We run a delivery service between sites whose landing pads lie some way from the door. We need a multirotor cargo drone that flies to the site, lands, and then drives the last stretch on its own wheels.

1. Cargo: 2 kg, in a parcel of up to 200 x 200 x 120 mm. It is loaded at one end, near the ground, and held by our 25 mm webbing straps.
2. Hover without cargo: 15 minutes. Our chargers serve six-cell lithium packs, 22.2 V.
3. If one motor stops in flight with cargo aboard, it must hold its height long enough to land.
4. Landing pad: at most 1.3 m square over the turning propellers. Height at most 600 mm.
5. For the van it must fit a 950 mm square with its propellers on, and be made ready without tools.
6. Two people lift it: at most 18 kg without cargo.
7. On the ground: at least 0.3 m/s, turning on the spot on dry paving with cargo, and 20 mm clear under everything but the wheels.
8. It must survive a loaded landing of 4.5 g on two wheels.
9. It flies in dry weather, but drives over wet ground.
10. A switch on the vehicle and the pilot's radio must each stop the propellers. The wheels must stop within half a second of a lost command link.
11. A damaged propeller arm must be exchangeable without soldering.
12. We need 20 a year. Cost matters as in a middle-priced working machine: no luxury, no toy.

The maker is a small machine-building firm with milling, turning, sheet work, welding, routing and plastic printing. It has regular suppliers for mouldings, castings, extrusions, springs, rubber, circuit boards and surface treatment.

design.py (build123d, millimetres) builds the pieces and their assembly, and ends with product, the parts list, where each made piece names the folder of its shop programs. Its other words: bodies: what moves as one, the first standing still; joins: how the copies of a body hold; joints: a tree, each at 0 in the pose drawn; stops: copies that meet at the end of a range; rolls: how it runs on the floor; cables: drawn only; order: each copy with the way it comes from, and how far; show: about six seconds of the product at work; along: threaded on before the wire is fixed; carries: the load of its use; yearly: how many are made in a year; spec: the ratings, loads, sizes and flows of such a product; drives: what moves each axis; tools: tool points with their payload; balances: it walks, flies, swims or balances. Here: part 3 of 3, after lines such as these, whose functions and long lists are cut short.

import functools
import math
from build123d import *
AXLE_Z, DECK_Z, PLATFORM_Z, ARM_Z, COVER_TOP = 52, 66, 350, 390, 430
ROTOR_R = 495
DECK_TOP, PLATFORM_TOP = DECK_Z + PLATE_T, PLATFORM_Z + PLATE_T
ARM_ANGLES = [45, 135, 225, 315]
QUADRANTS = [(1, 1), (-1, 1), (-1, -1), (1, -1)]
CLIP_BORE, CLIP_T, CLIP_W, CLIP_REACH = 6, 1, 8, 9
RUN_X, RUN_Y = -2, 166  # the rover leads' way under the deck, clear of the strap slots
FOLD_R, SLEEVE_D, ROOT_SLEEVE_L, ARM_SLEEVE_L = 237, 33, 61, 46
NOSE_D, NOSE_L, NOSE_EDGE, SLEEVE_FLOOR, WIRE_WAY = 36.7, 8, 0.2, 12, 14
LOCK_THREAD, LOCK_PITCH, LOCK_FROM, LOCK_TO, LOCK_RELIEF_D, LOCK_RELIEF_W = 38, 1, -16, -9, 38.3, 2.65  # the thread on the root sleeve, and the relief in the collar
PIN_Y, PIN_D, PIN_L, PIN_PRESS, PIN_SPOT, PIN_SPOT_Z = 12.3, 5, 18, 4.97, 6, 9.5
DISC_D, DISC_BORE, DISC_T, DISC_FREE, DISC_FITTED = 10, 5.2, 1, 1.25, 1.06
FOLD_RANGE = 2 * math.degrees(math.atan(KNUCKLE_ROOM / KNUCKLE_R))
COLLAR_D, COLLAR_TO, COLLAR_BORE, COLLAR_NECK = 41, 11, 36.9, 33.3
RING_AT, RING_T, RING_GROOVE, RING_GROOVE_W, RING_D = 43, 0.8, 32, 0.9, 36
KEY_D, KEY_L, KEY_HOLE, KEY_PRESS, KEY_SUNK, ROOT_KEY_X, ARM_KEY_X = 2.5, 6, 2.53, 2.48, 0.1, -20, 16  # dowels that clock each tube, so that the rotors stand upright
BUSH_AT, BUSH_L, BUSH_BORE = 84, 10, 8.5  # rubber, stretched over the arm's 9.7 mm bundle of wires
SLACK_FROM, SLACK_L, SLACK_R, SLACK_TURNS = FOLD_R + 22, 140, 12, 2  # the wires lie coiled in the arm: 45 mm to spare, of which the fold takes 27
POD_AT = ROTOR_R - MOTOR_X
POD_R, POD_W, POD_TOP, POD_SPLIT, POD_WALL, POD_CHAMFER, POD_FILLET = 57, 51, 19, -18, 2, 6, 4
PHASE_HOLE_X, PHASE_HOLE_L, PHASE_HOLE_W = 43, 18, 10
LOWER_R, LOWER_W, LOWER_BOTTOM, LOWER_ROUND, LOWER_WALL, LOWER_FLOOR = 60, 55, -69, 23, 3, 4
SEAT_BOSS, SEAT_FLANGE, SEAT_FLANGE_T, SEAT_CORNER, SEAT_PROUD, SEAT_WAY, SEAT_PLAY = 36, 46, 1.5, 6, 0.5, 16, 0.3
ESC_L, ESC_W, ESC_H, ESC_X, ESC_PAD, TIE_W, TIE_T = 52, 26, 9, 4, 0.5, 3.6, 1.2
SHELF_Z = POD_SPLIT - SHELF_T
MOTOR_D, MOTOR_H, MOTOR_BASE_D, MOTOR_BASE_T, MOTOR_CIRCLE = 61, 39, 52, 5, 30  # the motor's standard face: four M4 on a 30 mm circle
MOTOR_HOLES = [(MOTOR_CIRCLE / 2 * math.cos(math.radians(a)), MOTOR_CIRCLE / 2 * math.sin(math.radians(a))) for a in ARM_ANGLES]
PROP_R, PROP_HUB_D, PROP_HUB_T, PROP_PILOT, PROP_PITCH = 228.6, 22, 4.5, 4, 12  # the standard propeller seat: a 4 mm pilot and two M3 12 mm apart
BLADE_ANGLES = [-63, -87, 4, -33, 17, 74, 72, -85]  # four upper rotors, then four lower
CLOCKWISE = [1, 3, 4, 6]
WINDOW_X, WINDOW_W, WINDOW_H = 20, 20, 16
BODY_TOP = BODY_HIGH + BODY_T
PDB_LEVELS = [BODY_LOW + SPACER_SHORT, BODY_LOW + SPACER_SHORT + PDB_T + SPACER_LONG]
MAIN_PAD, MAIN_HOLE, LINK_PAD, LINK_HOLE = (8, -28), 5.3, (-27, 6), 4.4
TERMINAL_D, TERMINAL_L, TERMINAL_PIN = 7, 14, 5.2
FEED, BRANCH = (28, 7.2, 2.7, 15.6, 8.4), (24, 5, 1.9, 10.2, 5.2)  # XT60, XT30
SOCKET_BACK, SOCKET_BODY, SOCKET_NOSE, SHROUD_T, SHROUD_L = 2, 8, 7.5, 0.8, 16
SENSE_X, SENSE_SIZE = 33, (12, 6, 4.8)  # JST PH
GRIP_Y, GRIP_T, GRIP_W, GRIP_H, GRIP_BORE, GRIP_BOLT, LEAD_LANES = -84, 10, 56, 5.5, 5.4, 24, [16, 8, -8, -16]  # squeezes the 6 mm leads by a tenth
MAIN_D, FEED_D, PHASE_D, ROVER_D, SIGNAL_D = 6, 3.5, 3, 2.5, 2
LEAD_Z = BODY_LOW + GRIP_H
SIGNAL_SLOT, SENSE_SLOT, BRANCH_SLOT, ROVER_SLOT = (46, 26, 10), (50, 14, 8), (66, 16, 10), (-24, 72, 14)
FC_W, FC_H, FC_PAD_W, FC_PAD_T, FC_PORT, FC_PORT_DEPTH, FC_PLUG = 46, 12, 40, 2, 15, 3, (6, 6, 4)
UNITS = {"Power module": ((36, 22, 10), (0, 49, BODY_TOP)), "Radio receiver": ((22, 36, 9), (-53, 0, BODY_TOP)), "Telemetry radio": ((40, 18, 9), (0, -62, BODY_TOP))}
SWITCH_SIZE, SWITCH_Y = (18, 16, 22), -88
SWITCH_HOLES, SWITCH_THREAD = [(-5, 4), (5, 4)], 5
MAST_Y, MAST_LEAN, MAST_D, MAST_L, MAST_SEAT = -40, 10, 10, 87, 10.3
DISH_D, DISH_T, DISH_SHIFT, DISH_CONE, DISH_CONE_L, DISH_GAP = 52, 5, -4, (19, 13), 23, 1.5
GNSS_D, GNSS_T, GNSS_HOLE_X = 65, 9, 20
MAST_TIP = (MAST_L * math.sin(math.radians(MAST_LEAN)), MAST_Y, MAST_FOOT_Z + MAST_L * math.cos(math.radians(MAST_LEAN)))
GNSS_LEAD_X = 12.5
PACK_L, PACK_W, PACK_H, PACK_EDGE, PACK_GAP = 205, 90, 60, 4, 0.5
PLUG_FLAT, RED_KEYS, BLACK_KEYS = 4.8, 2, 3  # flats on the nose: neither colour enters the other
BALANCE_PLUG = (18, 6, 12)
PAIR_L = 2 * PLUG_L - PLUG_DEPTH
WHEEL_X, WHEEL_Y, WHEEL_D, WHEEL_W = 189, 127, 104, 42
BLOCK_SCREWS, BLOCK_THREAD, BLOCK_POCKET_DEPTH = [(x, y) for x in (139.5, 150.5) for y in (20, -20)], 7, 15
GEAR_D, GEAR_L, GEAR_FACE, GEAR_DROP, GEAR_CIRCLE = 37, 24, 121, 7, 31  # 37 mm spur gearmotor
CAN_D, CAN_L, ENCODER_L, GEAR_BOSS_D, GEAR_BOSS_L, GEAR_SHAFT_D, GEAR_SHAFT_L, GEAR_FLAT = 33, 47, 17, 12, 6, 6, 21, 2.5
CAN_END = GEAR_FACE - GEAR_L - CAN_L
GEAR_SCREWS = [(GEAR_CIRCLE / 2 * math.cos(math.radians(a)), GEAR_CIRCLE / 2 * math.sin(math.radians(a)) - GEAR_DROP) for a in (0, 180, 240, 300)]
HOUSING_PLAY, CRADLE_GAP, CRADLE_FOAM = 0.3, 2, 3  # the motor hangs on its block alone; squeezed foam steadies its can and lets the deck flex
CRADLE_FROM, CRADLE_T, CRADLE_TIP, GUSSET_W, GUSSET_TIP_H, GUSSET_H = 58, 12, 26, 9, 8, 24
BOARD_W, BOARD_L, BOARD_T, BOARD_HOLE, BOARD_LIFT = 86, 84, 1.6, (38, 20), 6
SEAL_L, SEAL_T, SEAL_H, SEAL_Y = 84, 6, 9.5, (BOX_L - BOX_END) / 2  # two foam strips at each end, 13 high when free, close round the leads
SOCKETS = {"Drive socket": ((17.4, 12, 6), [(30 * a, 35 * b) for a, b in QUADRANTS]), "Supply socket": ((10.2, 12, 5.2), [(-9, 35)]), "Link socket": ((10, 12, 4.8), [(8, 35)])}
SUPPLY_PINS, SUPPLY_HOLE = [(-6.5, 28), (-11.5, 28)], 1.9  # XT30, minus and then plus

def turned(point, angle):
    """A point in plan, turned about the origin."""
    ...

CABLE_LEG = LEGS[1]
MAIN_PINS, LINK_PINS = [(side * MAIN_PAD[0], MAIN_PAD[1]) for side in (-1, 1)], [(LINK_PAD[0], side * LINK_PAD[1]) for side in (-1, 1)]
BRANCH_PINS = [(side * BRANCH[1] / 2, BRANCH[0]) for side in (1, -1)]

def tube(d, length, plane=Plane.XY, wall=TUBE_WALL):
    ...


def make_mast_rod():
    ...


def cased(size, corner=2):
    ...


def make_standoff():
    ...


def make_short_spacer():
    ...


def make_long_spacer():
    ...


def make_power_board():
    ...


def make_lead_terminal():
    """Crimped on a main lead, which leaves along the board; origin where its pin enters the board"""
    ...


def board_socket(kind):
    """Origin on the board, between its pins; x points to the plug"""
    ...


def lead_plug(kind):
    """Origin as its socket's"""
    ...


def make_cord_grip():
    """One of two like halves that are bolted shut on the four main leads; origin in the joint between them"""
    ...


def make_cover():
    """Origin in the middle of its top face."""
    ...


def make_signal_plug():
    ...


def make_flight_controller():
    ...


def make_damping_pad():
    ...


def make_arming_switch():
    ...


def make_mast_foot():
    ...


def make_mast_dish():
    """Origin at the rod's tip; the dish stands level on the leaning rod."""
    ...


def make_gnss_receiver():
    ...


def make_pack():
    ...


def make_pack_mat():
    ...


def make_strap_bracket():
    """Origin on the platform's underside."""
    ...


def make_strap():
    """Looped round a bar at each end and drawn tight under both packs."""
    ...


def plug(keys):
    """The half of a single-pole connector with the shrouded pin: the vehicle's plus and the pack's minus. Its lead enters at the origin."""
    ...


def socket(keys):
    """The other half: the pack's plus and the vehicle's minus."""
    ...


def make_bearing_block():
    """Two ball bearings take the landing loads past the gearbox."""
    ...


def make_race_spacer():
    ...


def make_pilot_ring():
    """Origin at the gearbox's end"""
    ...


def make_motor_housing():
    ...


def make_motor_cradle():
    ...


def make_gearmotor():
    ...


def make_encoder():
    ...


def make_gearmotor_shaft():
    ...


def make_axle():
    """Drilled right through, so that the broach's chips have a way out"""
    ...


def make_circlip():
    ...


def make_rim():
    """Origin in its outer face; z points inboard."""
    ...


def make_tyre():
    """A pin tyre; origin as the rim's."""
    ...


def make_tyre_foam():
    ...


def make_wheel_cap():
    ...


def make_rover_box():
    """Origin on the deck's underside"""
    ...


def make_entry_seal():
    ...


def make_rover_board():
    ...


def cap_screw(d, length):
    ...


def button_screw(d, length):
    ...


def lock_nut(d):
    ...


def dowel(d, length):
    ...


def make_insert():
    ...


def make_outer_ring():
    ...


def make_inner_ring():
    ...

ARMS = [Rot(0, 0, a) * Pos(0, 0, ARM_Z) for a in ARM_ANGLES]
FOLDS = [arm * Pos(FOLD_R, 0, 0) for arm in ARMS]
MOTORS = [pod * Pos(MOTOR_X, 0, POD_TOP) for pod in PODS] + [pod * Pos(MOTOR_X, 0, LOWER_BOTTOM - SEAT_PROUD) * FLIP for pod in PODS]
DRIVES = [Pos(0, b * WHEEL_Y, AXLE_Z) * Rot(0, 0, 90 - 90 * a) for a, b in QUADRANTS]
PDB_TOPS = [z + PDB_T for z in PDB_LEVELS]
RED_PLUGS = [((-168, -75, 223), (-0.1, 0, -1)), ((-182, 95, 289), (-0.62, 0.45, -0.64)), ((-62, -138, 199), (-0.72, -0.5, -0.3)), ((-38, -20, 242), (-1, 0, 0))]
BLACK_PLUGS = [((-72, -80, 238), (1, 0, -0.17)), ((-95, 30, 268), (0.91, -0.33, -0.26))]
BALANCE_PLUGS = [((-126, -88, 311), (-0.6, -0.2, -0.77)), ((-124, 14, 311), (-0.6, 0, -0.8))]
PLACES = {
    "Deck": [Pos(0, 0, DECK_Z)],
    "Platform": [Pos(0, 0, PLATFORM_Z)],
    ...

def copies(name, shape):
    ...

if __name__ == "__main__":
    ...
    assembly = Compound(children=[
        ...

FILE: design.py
        *copies("Root dowel", dowel(KEY_D, KEY_L)),  # Root dowel
        *copies("Body bolt", cap_screw(3, 50)),  # Body bolt
        *copies("Body nut", lock_nut(3)),  # Body nut
        *copies("Standoff", make_standoff()),  # Standoff
        *copies("Standoff screw", button_screw(3, 8)),  # Standoff screw
        *copies("Power board", make_power_board()),  # Power board
        *copies("Short spacer", make_short_spacer()),  # Short spacer
        *copies("Long spacer", make_long_spacer()),  # Long spacer
        *copies("Stack bolt", cap_screw(3, 30)),  # Stack bolt
        *copies("Stack nut", lock_nut(3)),  # Stack nut
        *copies("Lead terminal", make_lead_terminal()),  # Lead terminal
        *copies("Feed socket", board_socket(FEED)),  # Feed socket
        *copies("Feed plug", lead_plug(FEED)),  # Feed plug
        *copies("Branch socket", board_socket(BRANCH)),  # Branch socket
        *copies("Branch plug", lead_plug(BRANCH)),  # Branch plug
        *copies("Sense socket", cased(SENSE_SIZE, 0.5)),  # Sense socket
        *copies("Cord grip", make_cord_grip()),  # Cord grip
        *copies("Grip bolt", button_screw(3, 20)),  # Grip bolt
        *copies("Grip nut", lock_nut(3)),  # Grip nut
        *copies("Damping pad", make_damping_pad()),  # Damping pad
        *copies("Flight controller", make_flight_controller()),  # Flight controller
        *copies("Signal plug", make_signal_plug()),  # Signal plug
        *copies("Power module", cased(UNITS["Power module"][0])),  # Power module
        *copies("Radio receiver", cased(UNITS["Radio receiver"][0])),  # Radio receiver
        *copies("Telemetry radio", cased(UNITS["Telemetry radio"][0])),  # Telemetry radio
        *copies("Arming switch", make_arming_switch()),  # Arming switch
        *copies("Switch screw", button_screw(3, 8)),  # Switch screw
        *copies("Cover", make_cover()),  # Cover
        *copies("Cover screw", cap_screw(3, 12)),  # Cover screw
        *copies("Cover insert", make_insert()),  # Cover insert
        *copies("Mast foot", make_mast_foot()),  # Mast foot
        *copies("Mast screw", cap_screw(3, 8)),  # Mast screw
        *copies("Mast rod", make_mast_rod()),  # Mast rod
        *copies("Mast dish", make_mast_dish()),  # Mast dish
        *copies("GNSS receiver", make_gnss_receiver()),  # GNSS receiver
        *copies("Strap bracket", make_strap_bracket()),  # Strap bracket
        *copies("Bracket bolt", button_screw(3, 30)),  # Bracket bolt
        *copies("Bracket nut", lock_nut(3)),  # Bracket nut
        *copies("Pack mat", make_pack_mat()),  # Pack mat
        *copies("Pack", make_pack()),  # Pack
        *copies("Strap", make_strap()),  # Strap
        *copies("Red socket", socket(RED_KEYS)),  # Red socket
        *copies("Red plug", plug(RED_KEYS)),  # Red plug
        *copies("Black plug", plug(BLACK_KEYS)),  # Black plug
        *copies("Black socket", socket(BLACK_KEYS)),  # Black socket
        *copies("Balance plug", cased(BALANCE_PLUG, 0.5)),  # Balance plug
        *copies("Bearing block", make_bearing_block()),  # Bearing block
        *copies("Motor housing", make_motor_housing()),  # Motor housing
        *copies("Motor cradle", make_motor_cradle()),  # Motor cradle
        *copies("Cradle foam", tube(CAN_D + 2 * CRADLE_GAP, CRADLE_T, wall=CRADLE_FOAM)),  # Cradle foam
        *copies("Pilot ring", make_pilot_ring()),  # Pilot ring
        *copies("Gearmotor", make_gearmotor()),  # Gearmotor
        *copies("Gearmotor shaft", make_gearmotor_shaft()),  # Gearmotor shaft
        *copies("Encoder", make_encoder()),  # Encoder
        *copies("Gearmotor screw", cap_screw(3, 35)),  # Gearmotor screw
        *copies("Drive insert", make_insert()),  # Drive insert
        *copies("Deck screw", button_screw(3, 8)),  # Deck screw
        *copies("Outer ring", make_outer_ring()),  # Outer ring
        *copies("Inner ring", make_inner_ring()),  # Inner ring
        *copies("Race spacer", make_race_spacer()),  # Race spacer
        *copies("Axle", make_axle()),  # Axle
        *copies("Circlip", make_circlip()),  # Circlip
        *copies("Rim", make_rim()),  # Rim
        *copies("Tyre", make_tyre()),  # Tyre
        *copies("Tyre foam", make_tyre_foam()),  # Tyre foam
        *copies("Wheel cap", make_wheel_cap()),  # Wheel cap
        *copies("Wheel screw", button_screw(5, 20)),  # Wheel screw
        *copies("Rover box", make_rover_box()),  # Rover box
        *copies("Entry seal", make_entry_seal()),  # Entry seal
        *copies("Box insert", make_insert()),  # Box insert
        *copies("Box screw", button_screw(3, 8)),  # Box screw
        *copies("Rover board", make_rover_board()),  # Rover board
        *copies("Board screw", button_screw(3, 6)),  # Board screw
        *copies("Drive socket", cased(SOCKETS["Drive socket"][0], 0.5)),  # Drive socket
        *copies("Supply socket", cased(SOCKETS["Supply socket"][0], 0.5)),  # Supply socket
        *copies("Link socket", cased(SOCKETS["Link socket"][0], 0.5)),  # Link socket
    ])


# ======== The product

ALUMINIUM, LAMINATE = "aluminium 6061-T6", "phenolic laminate"
CARBON, BLACK, GREY = "#1d1d1f plastic", "#151516 anodised aluminium", "#77797c plastic"
MOTOR = "brushless outrunner motor 61 x 39, 420 rpm/V, 22.2 V 1100 W, N42SH magnets"
GEARMOTOR = "DC gear motor 37 mm, 24 V 18 W, 150:1, with Hall encoder"


def made(folder, material, finish, **more):
    return {"folder": folder, "material": material, "finish": finish, **more}


def bought(name, finish, material, grams, **more):
    return {"bought": name, "finish": finish, "material": material, "grams": grams, **more}


def standard(name, finish="stainless steel"):
    return {"bought": name, "finish": finish}


def thread(male, d, pitch, start, end):
    return {"male": male, "d": d, "pitch": pitch, "from": list(start), "to": list(end)}


PIECES = {
    "Deck": made("deck", ALUMINIUM, BLACK),
    "Platform": made("platform", LAMINATE, CARBON),
    "Leg": made("leg", ALUMINIUM, BLACK),
    "Leg socket": made("leg_socket", ALUMINIUM, BLACK),
    "Flange bolt": standard("ISO7380 M4x20"),
    "Flange nut": standard("ISO10511 M4"),
    "Socket screw": standard("ISO4762 M4x20"),
    "Socket nut": standard("ISO10511 M4"),
    "Grommet": bought("cable grommet 12 x 14 x 3", "black rubber", "rubber EPDM", 0.5),
    "Lead clip": bought("nylon P-clip 6 mm", "black plastic", "PA6", 0.5),
    "Clip screw": standard("ISO7380 M3x10"),
    "Clip nut": standard("ISO10511 M3"),
    "Root saddle": made("root_saddle", "ASA", GREY),
    "Root cap": made("root_cap", "ASA", GREY),
    "Root bolt": standard("ISO4762 M4x60", "blackened steel"),
    "Root nut": standard("ISO10511 M4", "blackened steel"),
    "Root tube": made("root_tube", ALUMINIUM, BLACK),
    "Cable sleeve": made("cable_sleeve", "rubber EPDM", "black rubber"),
    "Root sleeve": made("root_sleeve", ALUMINIUM, BLACK, threads=[thread(True, LOCK_THREAD, LOCK_PITCH, (LOCK_FROM, 0, 0), (LOCK_TO, 0, 0))]),
    "Arm sleeve": made("arm_sleeve", ALUMINIUM, BLACK),
    "Lock collar": made("lock_collar", ALUMINIUM, BLACK, threads=[thread(False, LOCK_THREAD, LOCK_PITCH, (LOCK_FROM, 0, 0), (LOCK_TO, 0, 0))]),
    "Stop ring": made("stop_ring", "stainless spring steel 301", "stainless steel", flexible=True),
    "Collar O-ring": {"bought": "ORING 31x1.5"},
    "Hinge pin": bought("hardened dowel pin ISO 8734 5 x 18", "steel", "stainless steel 420", 2.7),
    "Disc springs": bought(f"two nested disc springs DIN 2093 A10, {DISC_FREE} high when free", "blackened steel", "spring steel", 0.5),
    "Wire liner": made("wire_liner", "acetal (POM)", "black plastic"),
    "Sleeve dowel": standard("ISO2338 2.5x6"),
    "Arm tube": made("arm_tube", ALUMINIUM, BLACK),
    "Pod housing": made("pod_housing", ALUMINIUM, "#2e261e anodised aluminium"),
    "Pod rivet": bought("blind rivet 3.2 x 6", BLACK, "aluminium", 0.3, set=True),
    "Pod clamp screw": standard("ISO7380 M3x16"),
    "Lower pod": made("lower_pod", "ASA", GREY),
    "Motor seat": made("motor_seat", ALUMINIUM, "aluminium"),
    "Pod bush": made("pod_bush", ALUMINIUM, "aluminium"),
    "Pod screw": standard("ISO4762 M3x16"),
    "Controller shelf": made("controller_shelf", "aluminium 5052-H32", "aluminium"),
    "Controller tie": bought("heat-stabilised cable tie 3.6 x 140", "black plastic", "PA6", 0.5, flexible=True),
    "Thermal pad": bought("adhesive thermal pad 52 x 26 x 0.5", "#9db4c8 plastic", "acrylic", 1.5),
    "Speed controller": bought("brushless speed controller 6S 60 A with heat sink and current telemetry", "#b0261c paint", "aluminium", 42),
    "Motor base": bought(MOTOR, BLACK, "aluminium", 30, threads=[thread(False, 4, 0.7, (x, y, 0), (x, y, MOTOR_BASE_T)) for x, y in MOTOR_HOLES]),
    "Motor core": bought(MOTOR, "#5d7a34 paint", "electrical steel M270-35A", 90),
    "Motor winding": bought(MOTOR, "copper", "copper", 52),
    "Motor bearing": bought(MOTOR, "steel", "bearing steel 100Cr6", 3.5),
    "Motor bell": bought(MOTOR, BLACK, "aluminium", 36, threads=[thread(False, 3, 0.5, (x, 0, MOTOR_H), (x, 0, MOTOR_H - 7)) for x in (-PROP_PITCH / 2, PROP_PITCH / 2)]),
    "Motor magnets": bought(MOTOR, "steel", "steel", 50),
    "Motor screw": standard("ISO7380 M4x8"),
    "Seat screw": standard("ISO7380 M4x10"),
    "Propeller CW": bought("carbon propeller 18 x 6.1, clockwise", "#3a3a3e plastic", "carbon composite", 32),
    "Propeller CCW": bought("carbon propeller 18 x 6.1, counter-clockwise", "#3a3a3e plastic", "carbon composite", 32),
    "Propeller cap": made("propeller_cap", ALUMINIUM, "aluminium"),
    "Propeller screw": standard("ISO7380 M3x12"),
    "Lower plate": made("lower_plate", LAMINATE, CARBON),
    "Upper plate": made("upper_plate", LAMINATE, CARBON),
    "Clamp half": made("clamp_half", ALUMINIUM, BLACK),
    "Root dowel": standard("ISO2338 2.5x6"),
    "Body bolt": standard("ISO4762 M3x50"),
    "Body nut": standard("ISO10511 M3"),
    "Standoff": made("standoff", ALUMINIUM, BLACK),
    "Standoff screw": standard("ISO7380 M3x8"),
    "Power board": made("power_board", "FR4", "green plastic"),
    "Short spacer": made("short_spacer", "acetal (POM)", "black plastic"),
    "Long spacer": made("long_spacer", "acetal (POM)", "black plastic"),
    "Stack bolt": standard("ISO4762 M3x30"),
    "Stack nut": standard("ISO10511 M3"),
    "Lead terminal": bought("right-angle crimp and solder terminal for 8 AWG", "tin", "copper", 5),
    "Feed socket": bought("XT60PW keyed board socket, 2 poles 60 A", "yellow plastic", "PA6", 3.5),
    "Feed plug": bought("XT60 keyed plug, 2 poles 60 A", "yellow plastic", "PA6", 3.5),
    "Branch socket": bought("XT30PW keyed board socket, 2 poles 15 A", "yellow plastic", "PA6", 1.5),
    "Branch plug": bought("XT30 keyed plug, 2 poles 15 A", "yellow plastic", "PA6", 1.5),
    "Sense socket": bought("JST PH keyed plug and socket, 2 poles", "white plastic", "PA6", 0.6),
    "Cord grip": made("cord_grip", "ASA", "#17181a plastic"),
    "Grip bolt": standard("ISO7380 M3x20"),
    "Grip nut": standard("ISO10511 M3"),
    "Damping pad": made("damping_pad", "foam", "black foam"),

    "Flight controller": bought("cased flight controller 5 V 2 W with inertial unit and barometer, 8 motor outputs", "#d9701c plastic", "ABS", 34),
    "Signal plug": bought("JST GH keyed plug, 2 poles", "white plastic", "PA6", 0.2),
    "Power module": bought("power module 25 V to 5 V 3 A", "#2a4f9a plastic", "ABS", 16),
    "Radio receiver": bought("radio control receiver 2.4 GHz 5 V 0.5 W with kill channel", "black plastic", "ABS", 11),
    "Telemetry radio": bought("telemetry radio 868 MHz 5 V 0.5 W", "black plastic", "ABS", 14),
    "Arming switch": bought("latching two-pole arming push switch with buzzer 5 V", "#55565a plastic", "ABS", 7,
                            threads=[thread(False, 3, 0.5, (x, y, SWITCH_SIZE[2]), (x, y, SWITCH_SIZE[2] - SWITCH_THREAD - 1)) for x, y in SWITCH_HOLES]),
    "Switch screw": standard("ISO7380 M3x8"),
    "Cover": made("cover", "ASA", "#15181e plastic"),
    "Cover screw": standard("ISO4762 M3x12", "blackened steel"),
    "Cover insert": {"bought": "INSERT M3x5"},
    "Mast foot": made("mast_foot", "ASA", "#17181a plastic"),
    "Mast screw": standard("ISO4762 M3x8"),
    "Mast rod": made("mast_rod", ALUMINIUM, BLACK),
    "Mast dish": made("mast_dish", "ASA", "#17181a plastic"),
    "GNSS receiver": bought("satellite receiver with compass 5 V 0.5 W, 65 mm puck", "#1b1c20 plastic", "ABS", 33),
    "Strap bracket": made("strap_bracket", "ASA", "#4a4b4d plastic"),
    "Bracket bolt": standard("ISO7380 M3x30"),
    "Bracket nut": standard("ISO10511 M3"),
    "Pack mat": made("pack_mat", "rubber EPDM", "black rubber"),
    "Pack": bought("high-energy lithium polymer battery pack 6S 22.2 V 22 Ah 10C with balancing protection board and thermistor", "#b5ada2 plastic", "lithium polymer", 2000),
    "Strap": bought("hook-and-loop battery strap 22 x 600", "black fabric", "fabric", 14),
    "Red socket": bought("keyed single-pole anti-spark socket 8 mm 250 A, red", "#d8232e plastic", "PA6", 12),
    "Red plug": bought("keyed single-pole anti-spark plug 8 mm 250 A, red", "#d8232e plastic", "PA6", 12),
    "Black plug": bought("keyed single-pole plug 8 mm 250 A, black", "black plastic", "PA6", 12),
    "Black socket": bought("keyed single-pole socket 8 mm 250 A, black", "black plastic", "PA6", 12),
    "Balance plug": bought("JST XH keyed balance plug, 7 poles", "white plastic", "PA6", 1),
    "Bearing block": made("bearing_block", ALUMINIUM, BLACK),
    "Motor housing": made("motor_housing", "ASA", GREY),
    "Motor cradle": made("motor_cradle", "ASA", GREY),
    "Cradle foam": bought("self-adhesive foam tape 12 x 3", "black foam", "foam", 0.3),
    "Pilot ring": made("pilot_ring", ALUMINIUM, "aluminium"),
    "Gearmotor": bought(GEARMOTOR, "zinc steel", "steel", 216, threads=[thread(False, 3, 0.5, (GEAR_FACE, y, z), (GEAR_FACE - 5.5, y, z)) for y, z in GEAR_SCREWS]),
    "Gearmotor shaft": bought(GEARMOTOR, "steel", "steel", 6),
    "Encoder": bought(GEARMOTOR, "black plastic", "ABS", 9),
    "Gearmotor screw": standard("ISO4762 M3x35"),
    "Drive insert": {"bought": "INSERT M3x5"},
    "Deck screw": standard("ISO7380 M3x8"),
    "Outer ring": {"bought": "BEARING 6901"},
    "Inner ring": {"bought": "BEARING 6901"},
    "Race spacer": made("race_spacer", ALUMINIUM, "aluminium"),
    "Axle": made("axle", "aluminium 7075-T6", BLACK),
    "Circlip": bought("circlip DIN 471 12 x 1", "blackened steel", "spring steel", 0.5, flexible=True),
    "Rim": made("rim", "ASA", "#e9e312 plastic"),
    "Tyre": bought("one-eighth buggy pin tyre 104 x 42", "#1c1c1d rubber", "rubber NR", 55),
    "Tyre foam": bought("foam tyre insert 96 x 80 x 34", "grey foam", "foam", 8),
    "Wheel cap": made("wheel_cap", ALUMINIUM, "#85827c anodised aluminium"),
    "Wheel screw": standard("ISO7380 M5x20"),
    "Rover box": made("rover_box", "ASA", "#17181a plastic"),
    "Entry seal": bought("closed-cell foam sealing strip 6 x 13", "black foam", "foam", 0.8),
    "Box insert": {"bought": "INSERT M3x5"},
    "Box screw": standard("ISO7380 M3x8"),
    "Rover board": made("rover_board", "FR4", "green plastic"),
    "Board screw": standard("ISO7380 M3x6"),
    "Drive socket": bought("JST XH keyed plug and socket, 6 poles 3 A", "white plastic", "PA6", 1.5),
    "Supply socket": bought("XT30 keyed plug and socket, 2 poles 15 A", "yellow plastic", "PA6", 3),
    "Link socket": bought("JST PH keyed plug and socket, 4 poles", "white plastic", "PA6", 0.8),
}


def every(*names):
    return [f"{name}-{i + 1}" for name in names for i in range(len(PLACES[name]))]


def of(k, parts, *names):
    """The copies that belong to the k-th of so many like assemblies."""
    return [f"{name}-{k * (len(PLACES[name]) // parts) + i + 1}" for name in names for i in range(len(PLACES[name]) // parts)]


def one(name, k):
    return f"{name}-{k + 1}"


def propeller(r):
    hand = [i for i in range(8) if (i in CLOCKWISE) == (r in CLOCKWISE)]
    return one("Propeller CW" if r in CLOCKWISE else "Propeller CCW", hand.index(r))


def aim(place, x, y, z):
    """A direction given in a place's own axes."""
    return list((place * Pos(x, y, z)).position - place.position)


SIDES = ["rear right", "rear left", "front left", "front right"]
ARM_NAMES, WHEELS = [f"{side} arm" for side in SIDES], [f"{side} wheel" for side in SIDES]
COLLARS, FOLD_NAMES = [f"{side} collar" for side in SIDES], [f"{side} fold" for side in SIDES]
ROTORS = [f"{side} {level} rotor" for level in ("upper", "lower") for side in SIDES]
STATOR, BELL = ("Motor base", "Motor core", "Motor winding", "Motor bearing"), ("Motor bell", "Motor magnets")
COLLAR_TRAVEL = RING_AT - COLLAR_TO

BODIES = {"frame": ["Deck-1"]}
for k in range(4):
    BODIES[ARM_NAMES[k]] = (of(k, 4, "Arm sleeve", "Stop ring", "Collar O-ring", "Arm tube", "Pod housing", "Pod rivet", "Pod clamp screw", "Lower pod", "Motor seat", "Pod bush", "Pod screw",
                               "Controller shelf", "Controller tie", "Motor screw", "Seat screw") + of(2 * k + 1, 8, "Wire liner", "Sleeve dowel")
                            + [c for r in (k, k + 4) for c in of(r, 8, *STATOR, "Thermal pad", "Speed controller")])
    BODIES[COLLARS[k]] = of(k, 4, "Lock collar")
    BODIES[WHEELS[k]] = of(k, 4, "Axle", "Gearmotor shaft", "Inner ring", "Circlip", "Rim", "Tyre", "Tyre foam", "Wheel cap", "Wheel screw")
for r in range(8):
    BODIES[ROTORS[r]] = of(r, 8, *BELL, "Propeller cap", "Propeller screw") + [propeller(r)]


def parked(k):
    """The rotor angles that lay arm k's blades along it."""
    return {ROTORS[r]: (ARM_ANGLES[k] - BLADE_ANGLES[r] + 90) % 180 - 90 for r in (k, k + 4)}


JOINTS = []
for k in range(4):
    # The collar locks the arm when spread, and the disc springs hold it folded. The collar leaves the root's thread after seven turns, slides on to the stop ring and rides with the arm
    JOINTS += [
        {"name": FOLD_NAMES[k], "type": "hinge", "on": "frame", "moves": ARM_NAMES[k], "at": list((FOLDS[k] * Pos(0, PIN_Y, 0)).position), "axis": [0, 0, 1], "range": [0, FOLD_RANGE],
         "after": {COLLARS[k]: 360 * COLLAR_TRAVEL / LOCK_PITCH, **parked(k), **parked((k + 1) % 4)}, "holds_by": [one("Lock collar", k), one("Root sleeve", k)]},
        {"name": COLLARS[k], "type": "screw", "on": "frame", "moves": COLLARS[k], "at": list(FOLDS[k].position), "axis": aim(ARMS[k], 1, 0, 0), "pitch": LOCK_PITCH,
         "range": [0, 360 * COLLAR_TRAVEL / LOCK_PITCH], "comes_out": True},
        {"name": WHEELS[k], "type": "hinge", "on": "frame", "moves": WHEELS[k], "at": list((DRIVES[k] * Pos(WHEEL_X, 0, 0)).position), "axis": [1, 0, 0]}]
JOINTS += [{"name": ROTORS[r], "type": "hinge", "on": ARM_NAMES[r % 4], "moves": ROTORS[r], "at": list(MOTORS[r].position), "axis": [0, 0, 1]} for r in range(8)]

# Rotors: 0.0227 N m an ampere, 31 A rated and 48 A peak, 49 N at 6,800 rpm; all eight lift 316 N, over 1.8 times the loaded weight.
# Wheels: 1.95 N m an ampere after the gears, 0.7 A rated and limited to 1.25 A, 74 rpm (0.4 m/s) on 22.2 V. Turning on the spot, loaded, on pavement takes 1.0 to 1.2 N m.
DRIVE_LIST = ([{"joint": ROTORS[r], "by": [one("Motor base", r), one("Motor bell", r)], "rated": 0.7, "peak": 1.1, "speed": 40800} for r in range(8)]
              + [{"joint": WHEELS[k], "by": [one("Gearmotor", k), one("Gearmotor shaft", k)], "rated": 1.35, "peak": 2.4, "speed": 444} for k in range(4)])

JOINS = [[one("Leg", i % 4), one("Leg socket", i), "clamp"] for i in range(8)]
for k in range(4):
    JOINS += [[one("Root tube", k), one("Root sleeve", k), "glue"], [one("Arm tube", k), one("Arm sleeve", k), "glue"], [one("Hinge pin", k), one("Root sleeve", k), "press"],
              [one("Arm tube", k), one("Pod housing", k), "clamp"], [one("Root dowel", k), one("Clamp half", k), "press"], [one("Motor seat", k), one("Lower pod", k), "glue"],
              [one("Cable sleeve", k), one("Root tube", k), "glue"], [one("Tyre", k), one("Rim", k), "glue"], [one("Cradle foam", k), one("Motor cradle", k), "glue"]]
    for i, sleeve in enumerate(of(k, 4, "Root sleeve", "Arm sleeve")):
        JOINS += [[one("Wire liner", 2 * k + i), sleeve, "press"], [one("Sleeve dowel", 2 * k + i), sleeve, "glue"]]
    JOINS += [[rivet, one("Pod housing", k), "stake"] for rivet in of(k, 4, "Pod rivet")] + [[one("Controller tie", k), one("Speed controller", r), "tie"] for r in (k, k + 4)]
    JOINS += [[ring, one("Bearing block", k), "press"] for ring in of(k, 4, "Outer ring")] + [[ring, one("Axle", k), "glue"] for ring in of(k, 4, "Inner ring")]
JOINS += [["Mast rod-1", "Mast foot-1", "glue"], ["Mast dish-1", "Mast rod-1", "glue"], ["Pack mat-1", "Platform-1", "glue"]]
# A retaining compound that pulls apart for service fills the D-bore's play, so that the reversing flat does not fret
JOINS += [[one("Gearmotor shaft", k), one("Axle", k), "glue"] for k in range(4)]
JOINS += [[insert, one("Motor cradle", k), "press"] for k in range(4) for insert in of(k, 4, "Drive insert")]
JOINS += [[c, "Cover-1", "press"] for c in every("Cover insert")] + [[c, "Rover box-1", "press"] for c in every("Box insert")]
JOINS += [[c, one(into, first + k), "glue"] for names, into, first, count in (
    (("Wheel screw",), "Axle", 0, 4), (("Pod screw", "Pod clamp screw"), "Pod housing", 0, 4), (("Gearmotor screw",), "Gearmotor", 0, 4), (("Motor screw",), "Motor base", 0, 4),
    (("Seat screw",), "Motor base", 4, 4), (("Propeller screw",), "Motor bell", 0, 8), (("Standoff screw",), "Standoff", 0, 4)) for k in range(count) for c in of(k, count, *names)]
JOINS += [[c, one("Bearing block", k), "glue"] for k in range(4) for c in of(k, 4, "Deck screw")[:len(BLOCK_SCREWS)]]
# These hold by double-sided adhesive pads that peel off for a change
JOINS += [join for r in range(8) for join in ([one("Thermal pad", r), one("Controller shelf", r % 4), "glue"], [one("Speed controller", r), one("Thermal pad", r), "glue"])]
JOINS += [[c, "Upper plate-1", "glue"] for c in every("Damping pad", *UNITS)] + [["Flight controller-1", "Damping pad-1", "glue"], ["GNSS receiver-1", "Mast dish-1", "glue"]]
ON_POWER_BOARD = ("Lead terminal", "Feed socket", "Branch socket", "Sense socket")
JOINS += [[c, "Rover board-1", "solder"] for c in every(*SOCKETS)] + [[c, one("Power board", i), "solder"] for i in range(2) for c in of(i, 2, *ON_POWER_BOARD)]
# Plugs hold by their sprung contacts, and come out by hand
JOINS += [[*pair, "press"] for pair in zip(every("Feed plug", "Branch plug"), every("Feed socket", "Branch socket"))] + [[c, "Flight controller-1", "press"] for c in every("Signal plug")]
# The straps close by hook and loop and are pulled to about 100 N
JOINS += [[one("Strap", i), one("Strap bracket", b), "tie"] for i, ends in enumerate(((1, 2), (0, 3))) for b in ends] + [[strap, pack, "tie"] for strap in every("Strap") for pack in every("Pack")]


# ---- Order of assembly

ABOVE, BELOW = [0, 0, 1], [0, 0, -1]


def put(names, way=None, travel=30):
    return {"put": names, "from": way, "travel": travel} if way else {"put": names}


def group(name, *steps):
    return {"group": name, "steps": list(steps)}


def pod_steps(k):
    return [
        group(f"upper pod {k + 1}", put(of(k, 4, "Pod housing")), put(of(k, 8, *STATOR, *BELL), ABOVE), put(of(k, 4, "Motor screw"), BELOW, 50)),
        group(f"controllers {k + 1}", put(of(k, 4, "Controller shelf")), put([one("Thermal pad", k)], ABOVE), put([one("Speed controller", k)], ABOVE),
              put([one("Thermal pad", k + 4)], BELOW), put([one("Speed controller", k + 4)], BELOW), {"put": of(k, 4, "Controller tie"), "in_place": "threaded"}),
        group(f"pod {k + 1}", put(of(k, 4, "Lower pod")), put(of(k, 4, "Motor seat"), ABOVE, 60), put(of(k + 4, 8, *STATOR, *BELL), BELOW), put(of(k, 4, "Seat screw"), ABOVE, 60),
              put([f"@controllers {k + 1}"], ABOVE), put([f"@upper pod {k + 1}"], ABOVE), put(of(k, 4, "Pod bush"), BELOW, 60), put(of(k, 4, "Pod screw"), BELOW, 60))]


def arm_steps(k):
    """The pod's wires are drawn through the arm as it goes on, and get their plugs last, on the bench. A short slave pin holds the disc springs until the hinge pin drives it out."""
    out, inward, left, right = (aim(ARMS[k], *way) for way in ((1, 0, 0), (-1, 0, 0), (0, 1, 0), (0, -1, 0)))
    liners, dowels, rivets = (of(k, 4, name) for name in ("Wire liner", "Sleeve dowel", "Pod rivet"))
    return group(f"arm {k + 1}", put(of(k, 4, "Root sleeve")), put(liners[:1], inward, 70), put(of(k, 4, "Root tube"), inward, 70), put(dowels[:1], BELOW), put(of(k, 4, "Cable sleeve"), inward, 40),
                 put(of(k, 4, "Disc springs"), out), put(of(k, 4, "Arm sleeve"), out), put(of(k, 4, "Hinge pin"), ABOVE), put(liners[1:], out, 60),
                 put(of(k, 4, "Arm tube"), out, 50), put(dowels[1:], BELOW),
                 {"put": of(k, 4, "Collar O-ring"), "in_place": "opened"}, put(of(k, 4, "Lock collar"), out, 230), {"put": of(k, 4, "Stop ring"), "in_place": "opened"},
                 put([f"@pod {k + 1}"], out, 50), put(of(k, 4, "Pod clamp screw"), left), put(rivets[:1], left), put(rivets[1:], right))


def drive_steps(k):
    out, inward = aim(DRIVES[k], 1, 0, 0), aim(DRIVES[k], -1, 0, 0)
    outer, inner = of(k, 4, "Outer ring"), of(k, 4, "Inner ring")
    return [
        group(f"cradle {k + 1}", put(of(k, 4, "Motor cradle")), put(of(k, 4, "Drive insert"), ABOVE), put(of(k, 4, "Cradle foam"), out)),
        group(f"drive {k + 1}", put(of(k, 4, "Bearing block")), put([outer[1], inner[1]], inward, 50), put(of(k, 4, "Race spacer"), inward, 50), put([outer[0], inner[0]], inward),
              put(of(k, 4, "Axle"), out, 60), {"put": of(k, 4, "Circlip"), "in_place": "opened"}, put(of(k, 4, "Pilot ring"), inward), put(of(k, 4, "Motor housing"), inward),
              put(of(k, 4, "Gearmotor", "Gearmotor shaft", "Encoder"), inward, 40), put(of(k, 4, "Gearmotor screw"), out, 100), put([f"@cradle {k + 1}"], inward, 90)),
        group(f"wheel {k + 1}", put(of(k, 4, "Tyre")), {"put": of(k, 4, "Tyre foam"), "in_place": "opened"}, put(of(k, 4, "Rim"), out, 50))]


def plug_in(name, i):
    """A plug comes down in front of its socket and is pushed on."""
    return {"put": [one(name, i)], "path": [aim(PLACES[name][i], SOCKET_NOSE + 1, 0, 0), [0, 0, 50]]}


def socket_steps(level, toward):
    """Four sockets on one plate; their bolts always come from below."""
    return [put(of(level, 2, "Leg socket"), toward), put(of(level, 2, "Flange bolt"), BELOW, 45), put(of(level, 2, "Flange nut"), ABOVE, 40)]


ORDER = [step for k in range(4) for step in (*pod_steps(k), arm_steps(k), *drive_steps(k))]
ORDER += [
    group("rover board", put(["Rover board-1"]), put(every(*SOCKETS), ABOVE)),
    group("rover box", put(["Rover box-1"]), put(every("Box insert"), ABOVE), put(["@rover board"], ABOVE), put(every("Board screw"), ABOVE),
          put(of(0, 2, "Entry seal"), ABOVE), put(of(1, 2, "Entry seal"), ABOVE)),
    *[group(f"power board {i + 1}", put(of(i, 2, "Power board")), put(of(i, 2, *ON_POWER_BOARD), ABOVE)) for i in range(2)],
    # The two links are soldered here, from the stack's outer faces; after this nothing in the body is soldered
    group("power stack", put(["@power board 1"]), put(every("Long spacer"), ABOVE), put(["@power board 2"], ABOVE), put(every("Stack bolt"), ABOVE, 40)),
    group("avionics", put(["Upper plate-1"]), put(every("Damping pad", *UNITS), ABOVE), put(["Flight controller-1"], ABOVE), put(["Arming switch-1"], BELOW),
          put(every("Switch screw"), ABOVE)),
    group("cover", put(["Cover-1"]), put(every("Cover insert"), ABOVE), put(["Mast foot-1"], ABOVE), put(every("Mast screw"), ABOVE),
          put(["Mast rod-1"], aim(PLACES["Mast rod"][0], 0, 0, 1)), put(["Mast dish-1"], aim(PLACES["Mast rod"][0], 0, 0, 1), 40), put(["GNSS receiver-1"], ABOVE)),
    *[group(f"root clamp {k + 1}", put([one("Clamp half", k)]), put(of(k, 4, "Root dowel"), BELOW)) for k in range(4)],
    group("airframe", put(["Lower plate-1"]), put(every("Standoff", "Short spacer") + ["Cord grip-1"], ABOVE), put(every("Standoff screw"), BELOW), put(["@power stack"], ABOVE, 50),
          put(every("Stack nut"), BELOW), put(["Cord grip-2"], ABOVE), put(every("Grip bolt"), ABOVE), put(every("Grip nut"), BELOW), *[plug_in("Branch plug", i) for i in range(2)],
          *[put([f"@{name} {k + 1}"], ABOVE, 50) for name in ("root clamp", "arm") for k in range(4)], *[plug_in("Feed plug", i) for i in range(8)],
          put(of(1, 2, "Clamp half"), ABOVE), put(["@avionics"], ABOVE, 40), put(every("Body bolt"), ABOVE, 60), put(every("Body nut"), BELOW),
          *[plug_in("Signal plug", i) for i in range(8)]),
    group("upper half", put(["Platform-1"]), put(["Grommet-2"], ABOVE), *socket_steps(1, BELOW), put(every("Strap bracket", "Pack mat"), BELOW), put(every("Bracket bolt"), BELOW, 40),
          put(every("Bracket nut"), ABOVE), put(every("Root saddle"), ABOVE), put(["@airframe"], ABOVE, 60), put(every("Root cap"), ABOVE), put(every("Root bolt"), ABOVE, 80),
          put(every("Root nut"), BELOW), put(["@cover"], ABOVE, 60), put(every("Cover screw"), ABOVE)),
    group("rover", put(["Deck-1"]), put(["Grommet-1"], ABOVE), *socket_steps(0, ABOVE), *[put([f"@drive {k + 1}"], BELOW) for k in range(4)], put(every("Deck screw"), ABOVE),
          put(["@rover box"], BELOW), put(every("Box screw"), ABOVE), put(every("Lead clip"), BELOW), put(every("Clip screw"), ABOVE), put(every("Clip nut"), BELOW)),
    put(["@rover"]),
    put(every("Leg"), ABOVE, 40), put(["@upper half"], ABOVE, 50), put(every("Socket screw"), [0, -1, 0]), put(every("Socket nut"), [0, 1, 0], 15),
    *[put(names, aim(DRIVES[k], 1, 0, 0), 50) for k in range(4) for names in ([f"@wheel {k + 1}"], of(k, 4, "Wheel cap"), of(k, 4, "Wheel screw"))],
    *[put(names, way) for level, way in enumerate((ABOVE, BELOW))
      for names in ([propeller(4 * level + k) for k in range(4)], of(level, 2, "Propeller cap"), of(level, 2, "Propeller screw"))],
    put(every("Pack"), BELOW, 70), {"put": every("Strap"), "in_place": "threaded"},
    *[put([c], BELOW, 20) for c in every("Red socket", "Red plug", "Black plug", "Balance plug")],
    *[put([c], list(way), 15) for c, (_, way) in zip(every("Black socket"), BLACK_PLUGS)]]


# ---- Cables

RED, DARK, SIGNAL = "#c8222a rubber", "black rubber", "#d8d8d0 rubber"


def cable(d, finish, corners, bend=3.3, body=lambda point: "frame"):
    """A cable along straights whose corners are rounded to bend diameters, or as widely as the straights allow."""
    points = [Vector(c) for c in corners]
    ways = [(b - a).normalized() for a, b in zip(points, points[1:])]
    needs = [0, *(math.tan(math.radians(a.get_angle(b)) / 2) for a, b in zip(ways, ways[1:])), 0]
    room = [(b - a).length / max(needs[i] + needs[i + 1], 1e-6) for i, (a, b) in enumerate(zip(points, points[1:]))]
    marks = [(points[0], ways[0])]
    for i in range(1, len(points) - 1):
        reach = needs[i] * min(bend * d, room[i - 1], room[i])
        marks += [(points[i] - ways[i - 1] * reach, ways[i - 1]), (points[i] + ways[i] * reach, ways[i])]
    marks = [m for m, after in zip(marks, marks[1:] + [(points[-1], None)]) if (m[0] - after[0]).length > 0.3] + [(points[-1], ways[-1])]
    return {"d": d, "finish": finish, "through": [[body(point), list(point), list(way)] for point, way in marks]}


def arm_cables(k):
    """Feeds and signals from the body through the fold to both controllers, and their phases to the motors."""
    def laid(d, finish, corners):
        return cable(d, finish, [(ARMS[k] * Pos(c)).position for c in corners], body=lambda p: ARM_NAMES[k] if math.hypot(p.X, p.Y) > FOLD_R else "frame")

    def through(y, z):
        """One wire of the bundle: straight through the rubber sleeve and the fold, then in its own turn of a six-start coil."""
        count, close, first = 8 * SLACK_TURNS, math.hypot(y, z), math.degrees(math.atan2(z, y))
        radii = [close + (SLACK_R - close) * min(i / 3, (count - i) / 3, 1) for i in range(count + 1)]
        coil = [(SLACK_FROM + SLACK_L * i / count, *turned((r, 0), first + 45 * i)) for i, r in enumerate(radii)]
        return [(BUSH_AT - 6, y, z), (BUSH_AT + BUSH_L + 4, y, z), (FOLD_R - SLEEVE_FLOOR, y, z), (FOLD_R + SLEEVE_FLOOR, y, z), *coil, (POD_AT - POD_R + 6, y, z)]

    found, tail, nose = [], POD_AT + ESC_X - ESC_L / 2, POD_AT + ESC_X + ESC_L / 2
    upper, lower = POD_SPLIT + ESC_PAD + ESC_H / 2 - 0.5, SHELF_Z - ESC_PAD - ESC_H / 2 + 0.5
    start, lane, top = FEED[0] + SOCKET_BODY + SHROUD_L, FEED_D / 2, BODY_TOP + FC_PAD_T + FC_H / 2 - ARM_Z
    for level, esc, side in ((PDB_TOPS[1], upper, 1), (PDB_TOPS[0], lower, -1)):
        for finish, hand in ((RED, 1), (DARK, -1)):
            y, z = hand * FEED[1] / 2, level + FEED[4] / 2 - ARM_Z
            found.append(laid(FEED_D, finish, [(start, y, z), (start + 6, y, z), *through(hand * lane, side * lane), (tail - 10, y, esc), (tail, y, esc)]))
        port = [turned((FC_W / 2 + ahead, -side * FC_PORT, top), 45 * side) for ahead in (FC_PLUG[0] - FC_PORT_DEPTH, 8)]
        found.append(laid(SIGNAL_D, SIGNAL, [*port, (SIGNAL_SLOT[0], 10 * side, top), (SIGNAL_SLOT[0], 10 * side, 0), (58, 10 * side, 0),
                                             *through(3.9 * side, 0), (tail - 10, 9 * side, esc), (tail, 9 * side, esc)]))
    inlet, under = ROTOR_R + MOTOR_D / 2 - 8.5, LOWER_BOTTOM - SEAT_PROUD - 2.6
    for y in (-3.2, 0, 3.2):
        found.append(laid(PHASE_D, DARK, [(nose, y, upper), (POD_AT + PHASE_HOLE_X, y, upper), (POD_AT + PHASE_HOLE_X, y, POD_TOP + 2.6), (inlet, y, POD_TOP + 2.6)]))
        found.append(laid(PHASE_D, DARK, [(nose, y, lower), (POD_AT + 41, y, lower), (POD_AT + 67, y, -42), (POD_AT + 66, y, -58), (POD_AT + 48, y, under), (inlet, y, under)]))
    return found


def ahead(plug, length):
    return Vector(plug[0]) + Vector(plug[1]).normalized() * length


def main_lead(finish, board, side, lane, hanging):
    """From its terminal on a power board, through the cord grip, beneath the front right arm and over the platform's edge; lane counts outward."""
    x, y, z, front, edge = side * MAIN_PAD[0], MAIN_PAD[1] - TERMINAL_L, PDB_TOPS[board] + TERMINAL_D / 2, -112 - 7 * lane, -45 - 7 * lane
    exit_x = LEAD_LANES[lane]
    return cable(MAIN_D, finish, [(x, y, z), (x, y - 9, z), (exit_x, GRIP_Y + GRIP_T / 2 + 9, LEAD_Z), (exit_x, GRIP_Y + GRIP_T / 2, LEAD_Z), (exit_x, GRIP_Y - GRIP_T / 2, LEAD_Z),
                                  (exit_x, front, LEAD_Z), (46 + 2 * lane, front + 4, 367), (109 + 2 * lane, edge, 365), (168, edge, 366), (168, edge, 322), *hanging], bend=25)


def rover_lead(d, finish, start, aside, end_x):
    """From the body down inside the rear left leg, where the bundle takes a half twist, and through three clips under the deck to the rover board."""
    (leg_x, leg_y), (u, v), low, z = CABLE_LEG, aside, DECK_Z - CLIP_T - CLIP_BORE / 2, DECK_Z - SEAL_H
    above = [*start, (-29 + v, 108, 378 + u), (-52 + v, 126, 363 + u), (-96 + v, leg_y + v, 363 + u), (leg_x - u, leg_y + v, 363 + u)]
    lanes = [turned(aside, angle) for angle in range(0, 181, 45)]
    inside = [(leg_x - a, leg_y + b, 290 - 40 * i) for i, (a, b) in enumerate(lanes)]
    u, v = lanes[-1]
    return cable(d, finish, [*above, *inside, (leg_x - u, leg_y + v, z - 2 - u),
                             (leg_x + 24, leg_y + v, z - 2 - u), (leg_x + 42, RUN_Y + v, low - u), (RUN_X + v, RUN_Y + v, low - u), (RUN_X + v, 92, low - u), (end_x, 68, z), (end_x, BOARD_L / 2 - 1, z)])


# Rails
#   22.2 V: two 6S 22 Ah packs, 220 A each, by 8 AWG leads and keyed 250 A plugs (the isolator) to the two power boards, which two links put in parallel; 125 A in hover at 15.2 kg, 150 A loaded at 17.2 kg,
#           and 192 A a pack for seconds at the motors' peak. The flight path has no fuse, which would stop all rotors at once; each controller limits its own current
#   22.2 V: upper board to the four upper 60 A controllers, lower board to the four lower ones, by XT60 plugs and 14 AWG pairs in the arms; three phases from each to its motor, 48 A peak
#   22.2 V, fused at 7 A on the lower board: by XT30 plugs and an 18 AWG pair down the rear left leg to the rover board; four bridges limited to 1.25 A, each by a six-core lead
#           to its gearmotor and encoder. Braking current flows back into the packs
#   22.2 V, fused at 7 A on the upper board: by an XT30 plug to the power module
#   5 V 3 A: power module to the flight controller, which feeds the radios, the satellite receiver and the arming switch, and reads each board's voltage
# Signals: a twisted pair from the flight controller to each speed controller, which reports its current on it; a serial lead to the rover board, which brakes the wheels 0.3 s after its last message
# The controllers' phase leads plug in by bullet contacts, and the small leads' plugs at the cased units are not drawn
# Stop: the arming switch and the radio's kill channel cut all eight motor outputs. The rover's enable line runs through the switch's second pole to gates in front of the bridges:
#       when it falls or breaks, they take both inputs from the processor and short the four motors
PACK_END, DECK_LEVEL = -PACK_L / 2, BODY_TOP + 6
CABLES = [c for k in range(4) for c in arm_cables(k)]
CABLES += [
    main_lead(DARK, 1, 1, 0, [(118, -28, 270), ahead(BLACK_PLUGS[1], 125), ahead(BLACK_PLUGS[1], PAIR_L)]),
    main_lead(RED, 0, -1, 2, [(138, -58, 270), ahead(RED_PLUGS[3], -105), RED_PLUGS[3][0]]),
    main_lead(DARK, 0, 1, 1, [(116, -56, 283), ahead(BLACK_PLUGS[0], 110), ahead(BLACK_PLUGS[0], PAIR_L)]),
    main_lead(RED, 1, -1, 3, [(105, -88, 275), ahead(RED_PLUGS[2], -45), RED_PLUGS[2][0]]),
    cable(MAIN_D, RED, [(PACK_END, -75, 328), (-122, -75, 328), ahead(RED_PLUGS[0], -25), RED_PLUGS[0][0]], bend=25),
    cable(MAIN_D, RED, [(PACK_END, 68, 322), (-130, 68, 322), ahead(RED_PLUGS[1], -25), RED_PLUGS[1][0]], bend=25),
    cable(MAIN_D, DARK, [(PACK_END, -58, 316), (-130, -58, 316), ahead(BLACK_PLUGS[0], -56), BLACK_PLUGS[0][0]], bend=25),
    cable(MAIN_D, DARK, [(PACK_END, 50, 324), (-135, 50, 324), ahead(BLACK_PLUGS[1], -44), BLACK_PLUGS[1][0]], bend=25)]
CABLES += [cable(PHASE_D, SIGNAL, [(PACK_END, y, 326), ahead(end, -16), end[0]], bend=5) for y, end in zip((-84, 14), BALANCE_PLUGS)]
BRANCH_END, BRANCH_Z = BRANCH[0] + SOCKET_BODY + SHROUD_L, [z + BRANCH[4] / 2 for z in PDB_TOPS]
for finish, side, link, (x, _), (end_x, _) in zip((RED, DARK), (1, -1), LINK_PINS, BRANCH_PINS, SUPPLY_PINS[::-1]):
    CABLES += [cable(MAIN_D, finish, [(*link, PDB_TOPS[0]), (*link, PDB_LEVELS[1])]),
               cable(ROVER_D, finish, [(x, BRANCH_END, BRANCH_Z[1]), (x, 69, BRANCH_Z[1]), (x, 69, DECK_LEVEL), (x, 60, DECK_LEVEL)]),
               rover_lead(ROVER_D, finish, [(x, BRANCH_END, BRANCH_Z[0]), (x, 58, BRANCH_Z[0]), (-20 + 1.4 * side, 78, 379)], (1, 1.4 * side), end_x)]
for top, y in zip(PDB_TOPS, (-2.5, 2.5)):
    z = top + SENSE_SIZE[2] / 2
    CABLES.append(cable(SIGNAL_D, SIGNAL, [(SENSE_X + SENSE_SIZE[0] / 2, y, z), (SENSE_SLOT[0], y, z), (SENSE_SLOT[0], y, DECK_LEVEL + 2), (FC_W / 2, y, DECK_LEVEL + 2)]))
CABLES += [
    rover_lead(SIGNAL_D, DARK, [(-8, FC_W / 2, DECK_LEVEL + 6), (-8, 30, DECK_LEVEL + 6), (ROVER_SLOT[0], 44, DECK_LEVEL + 6), (*ROVER_SLOT[:2], DECK_LEVEL + 6), (*ROVER_SLOT[:2], 376.6)],
               (-1.4, 0), SOCKETS["Link socket"][1][0][0]),
    cable(PHASE_D, DARK, [(3, FC_W / 2, DECK_LEVEL), (3, 38, DECK_LEVEL)]),
    cable(SIGNAL_D, SIGNAL, [(-FC_W / 2, 0, DECK_LEVEL), (-42, 0, DECK_LEVEL)]),
    cable(SIGNAL_D, SIGNAL, [(-4, -FC_W / 2, DECK_LEVEL), (-4, -53, DECK_LEVEL)]),
    cable(SIGNAL_D, SIGNAL, [(WINDOW_X, SWITCH_Y + SWITCH_SIZE[1] / 2, 402), (WINDOW_X, -60, 405), (32.5, -32.5, 405), (32.5, -32.5, DECK_LEVEL), (21.5, -21.5, DECK_LEVEL)]),
    cable(PHASE_D, DARK, [(4, -FC_W / 2, DECK_LEVEL), (4, -30, DECK_LEVEL), (GNSS_HOLE_X, MAST_Y, DECK_LEVEL), (GNSS_HOLE_X, MAST_Y, 440), (37, MAST_Y, 468),
                          (MAST_TIP[0] + GNSS_LEAD_X, MAST_Y, 508), (MAST_TIP[0] + GNSS_LEAD_X, MAST_Y, MAST_TIP[2] + DISH_GAP + DISH_T)], bend=20)]
for (a, b), (x, y) in zip(QUADRANTS, SOCKETS["Drive socket"][1]):
    back, low, high = CAN_END - ENCODER_L, AXLE_Z - GEAR_DROP, DECK_Z - SEAL_H
    CABLES.append(cable(4, DARK, [(a * back, b * WHEEL_Y, low), (a * 15, b * WHEEL_Y, low), (a * 15, b * 96, low), (x, b * 68, high), (x, b * (BOARD_L / 2 - 1), high)], bend=5))


def spin(turns):
    return {ROTORS[r]: 360 * turns * (-1 if r in CLOCKWISE else 1) for r in range(8)}


product = {
    "name": "Hybrid cargo drone with a wheeled deck",
    "yearly": 20,
    "pieces": PIECES,
    "bodies": BODIES,
    "joins": JOINS,
    "joints": JOINTS,
    "stops": [{"joint": FOLD_NAMES[k], "at": at, "between": [one("Arm sleeve", k), one("Root sleeve", k)]} for k in range(4) for at in (0, FOLD_RANGE)],
    "drives": DRIVE_LIST,
    "tools": [{"on": "Deck-1", "at": [0, 0, DECK_TOP], "payload_kg": 2}],
    "carries": [{"on": ["Deck-1"], "newtons": 20}],
    "balances": True,
    "rolls": {"along": [0, 1, 0], "wheels": [[WHEELS[k], one("Tyre", k)] for k in range(4)]},
    "cables": CABLES,
    "order": ORDER,
    "show": [{"move": spin(1), "seconds": 1}, {"move": spin(7), "seconds": 2, "steady": True}, {"move": spin(8), "seconds": 1}, {"move": {"roll": -450}, "seconds": 2}],
    "spec": {"grams": 13500, "volts": 22.2, "watts": 2300, "run_hours": 0.25},
}
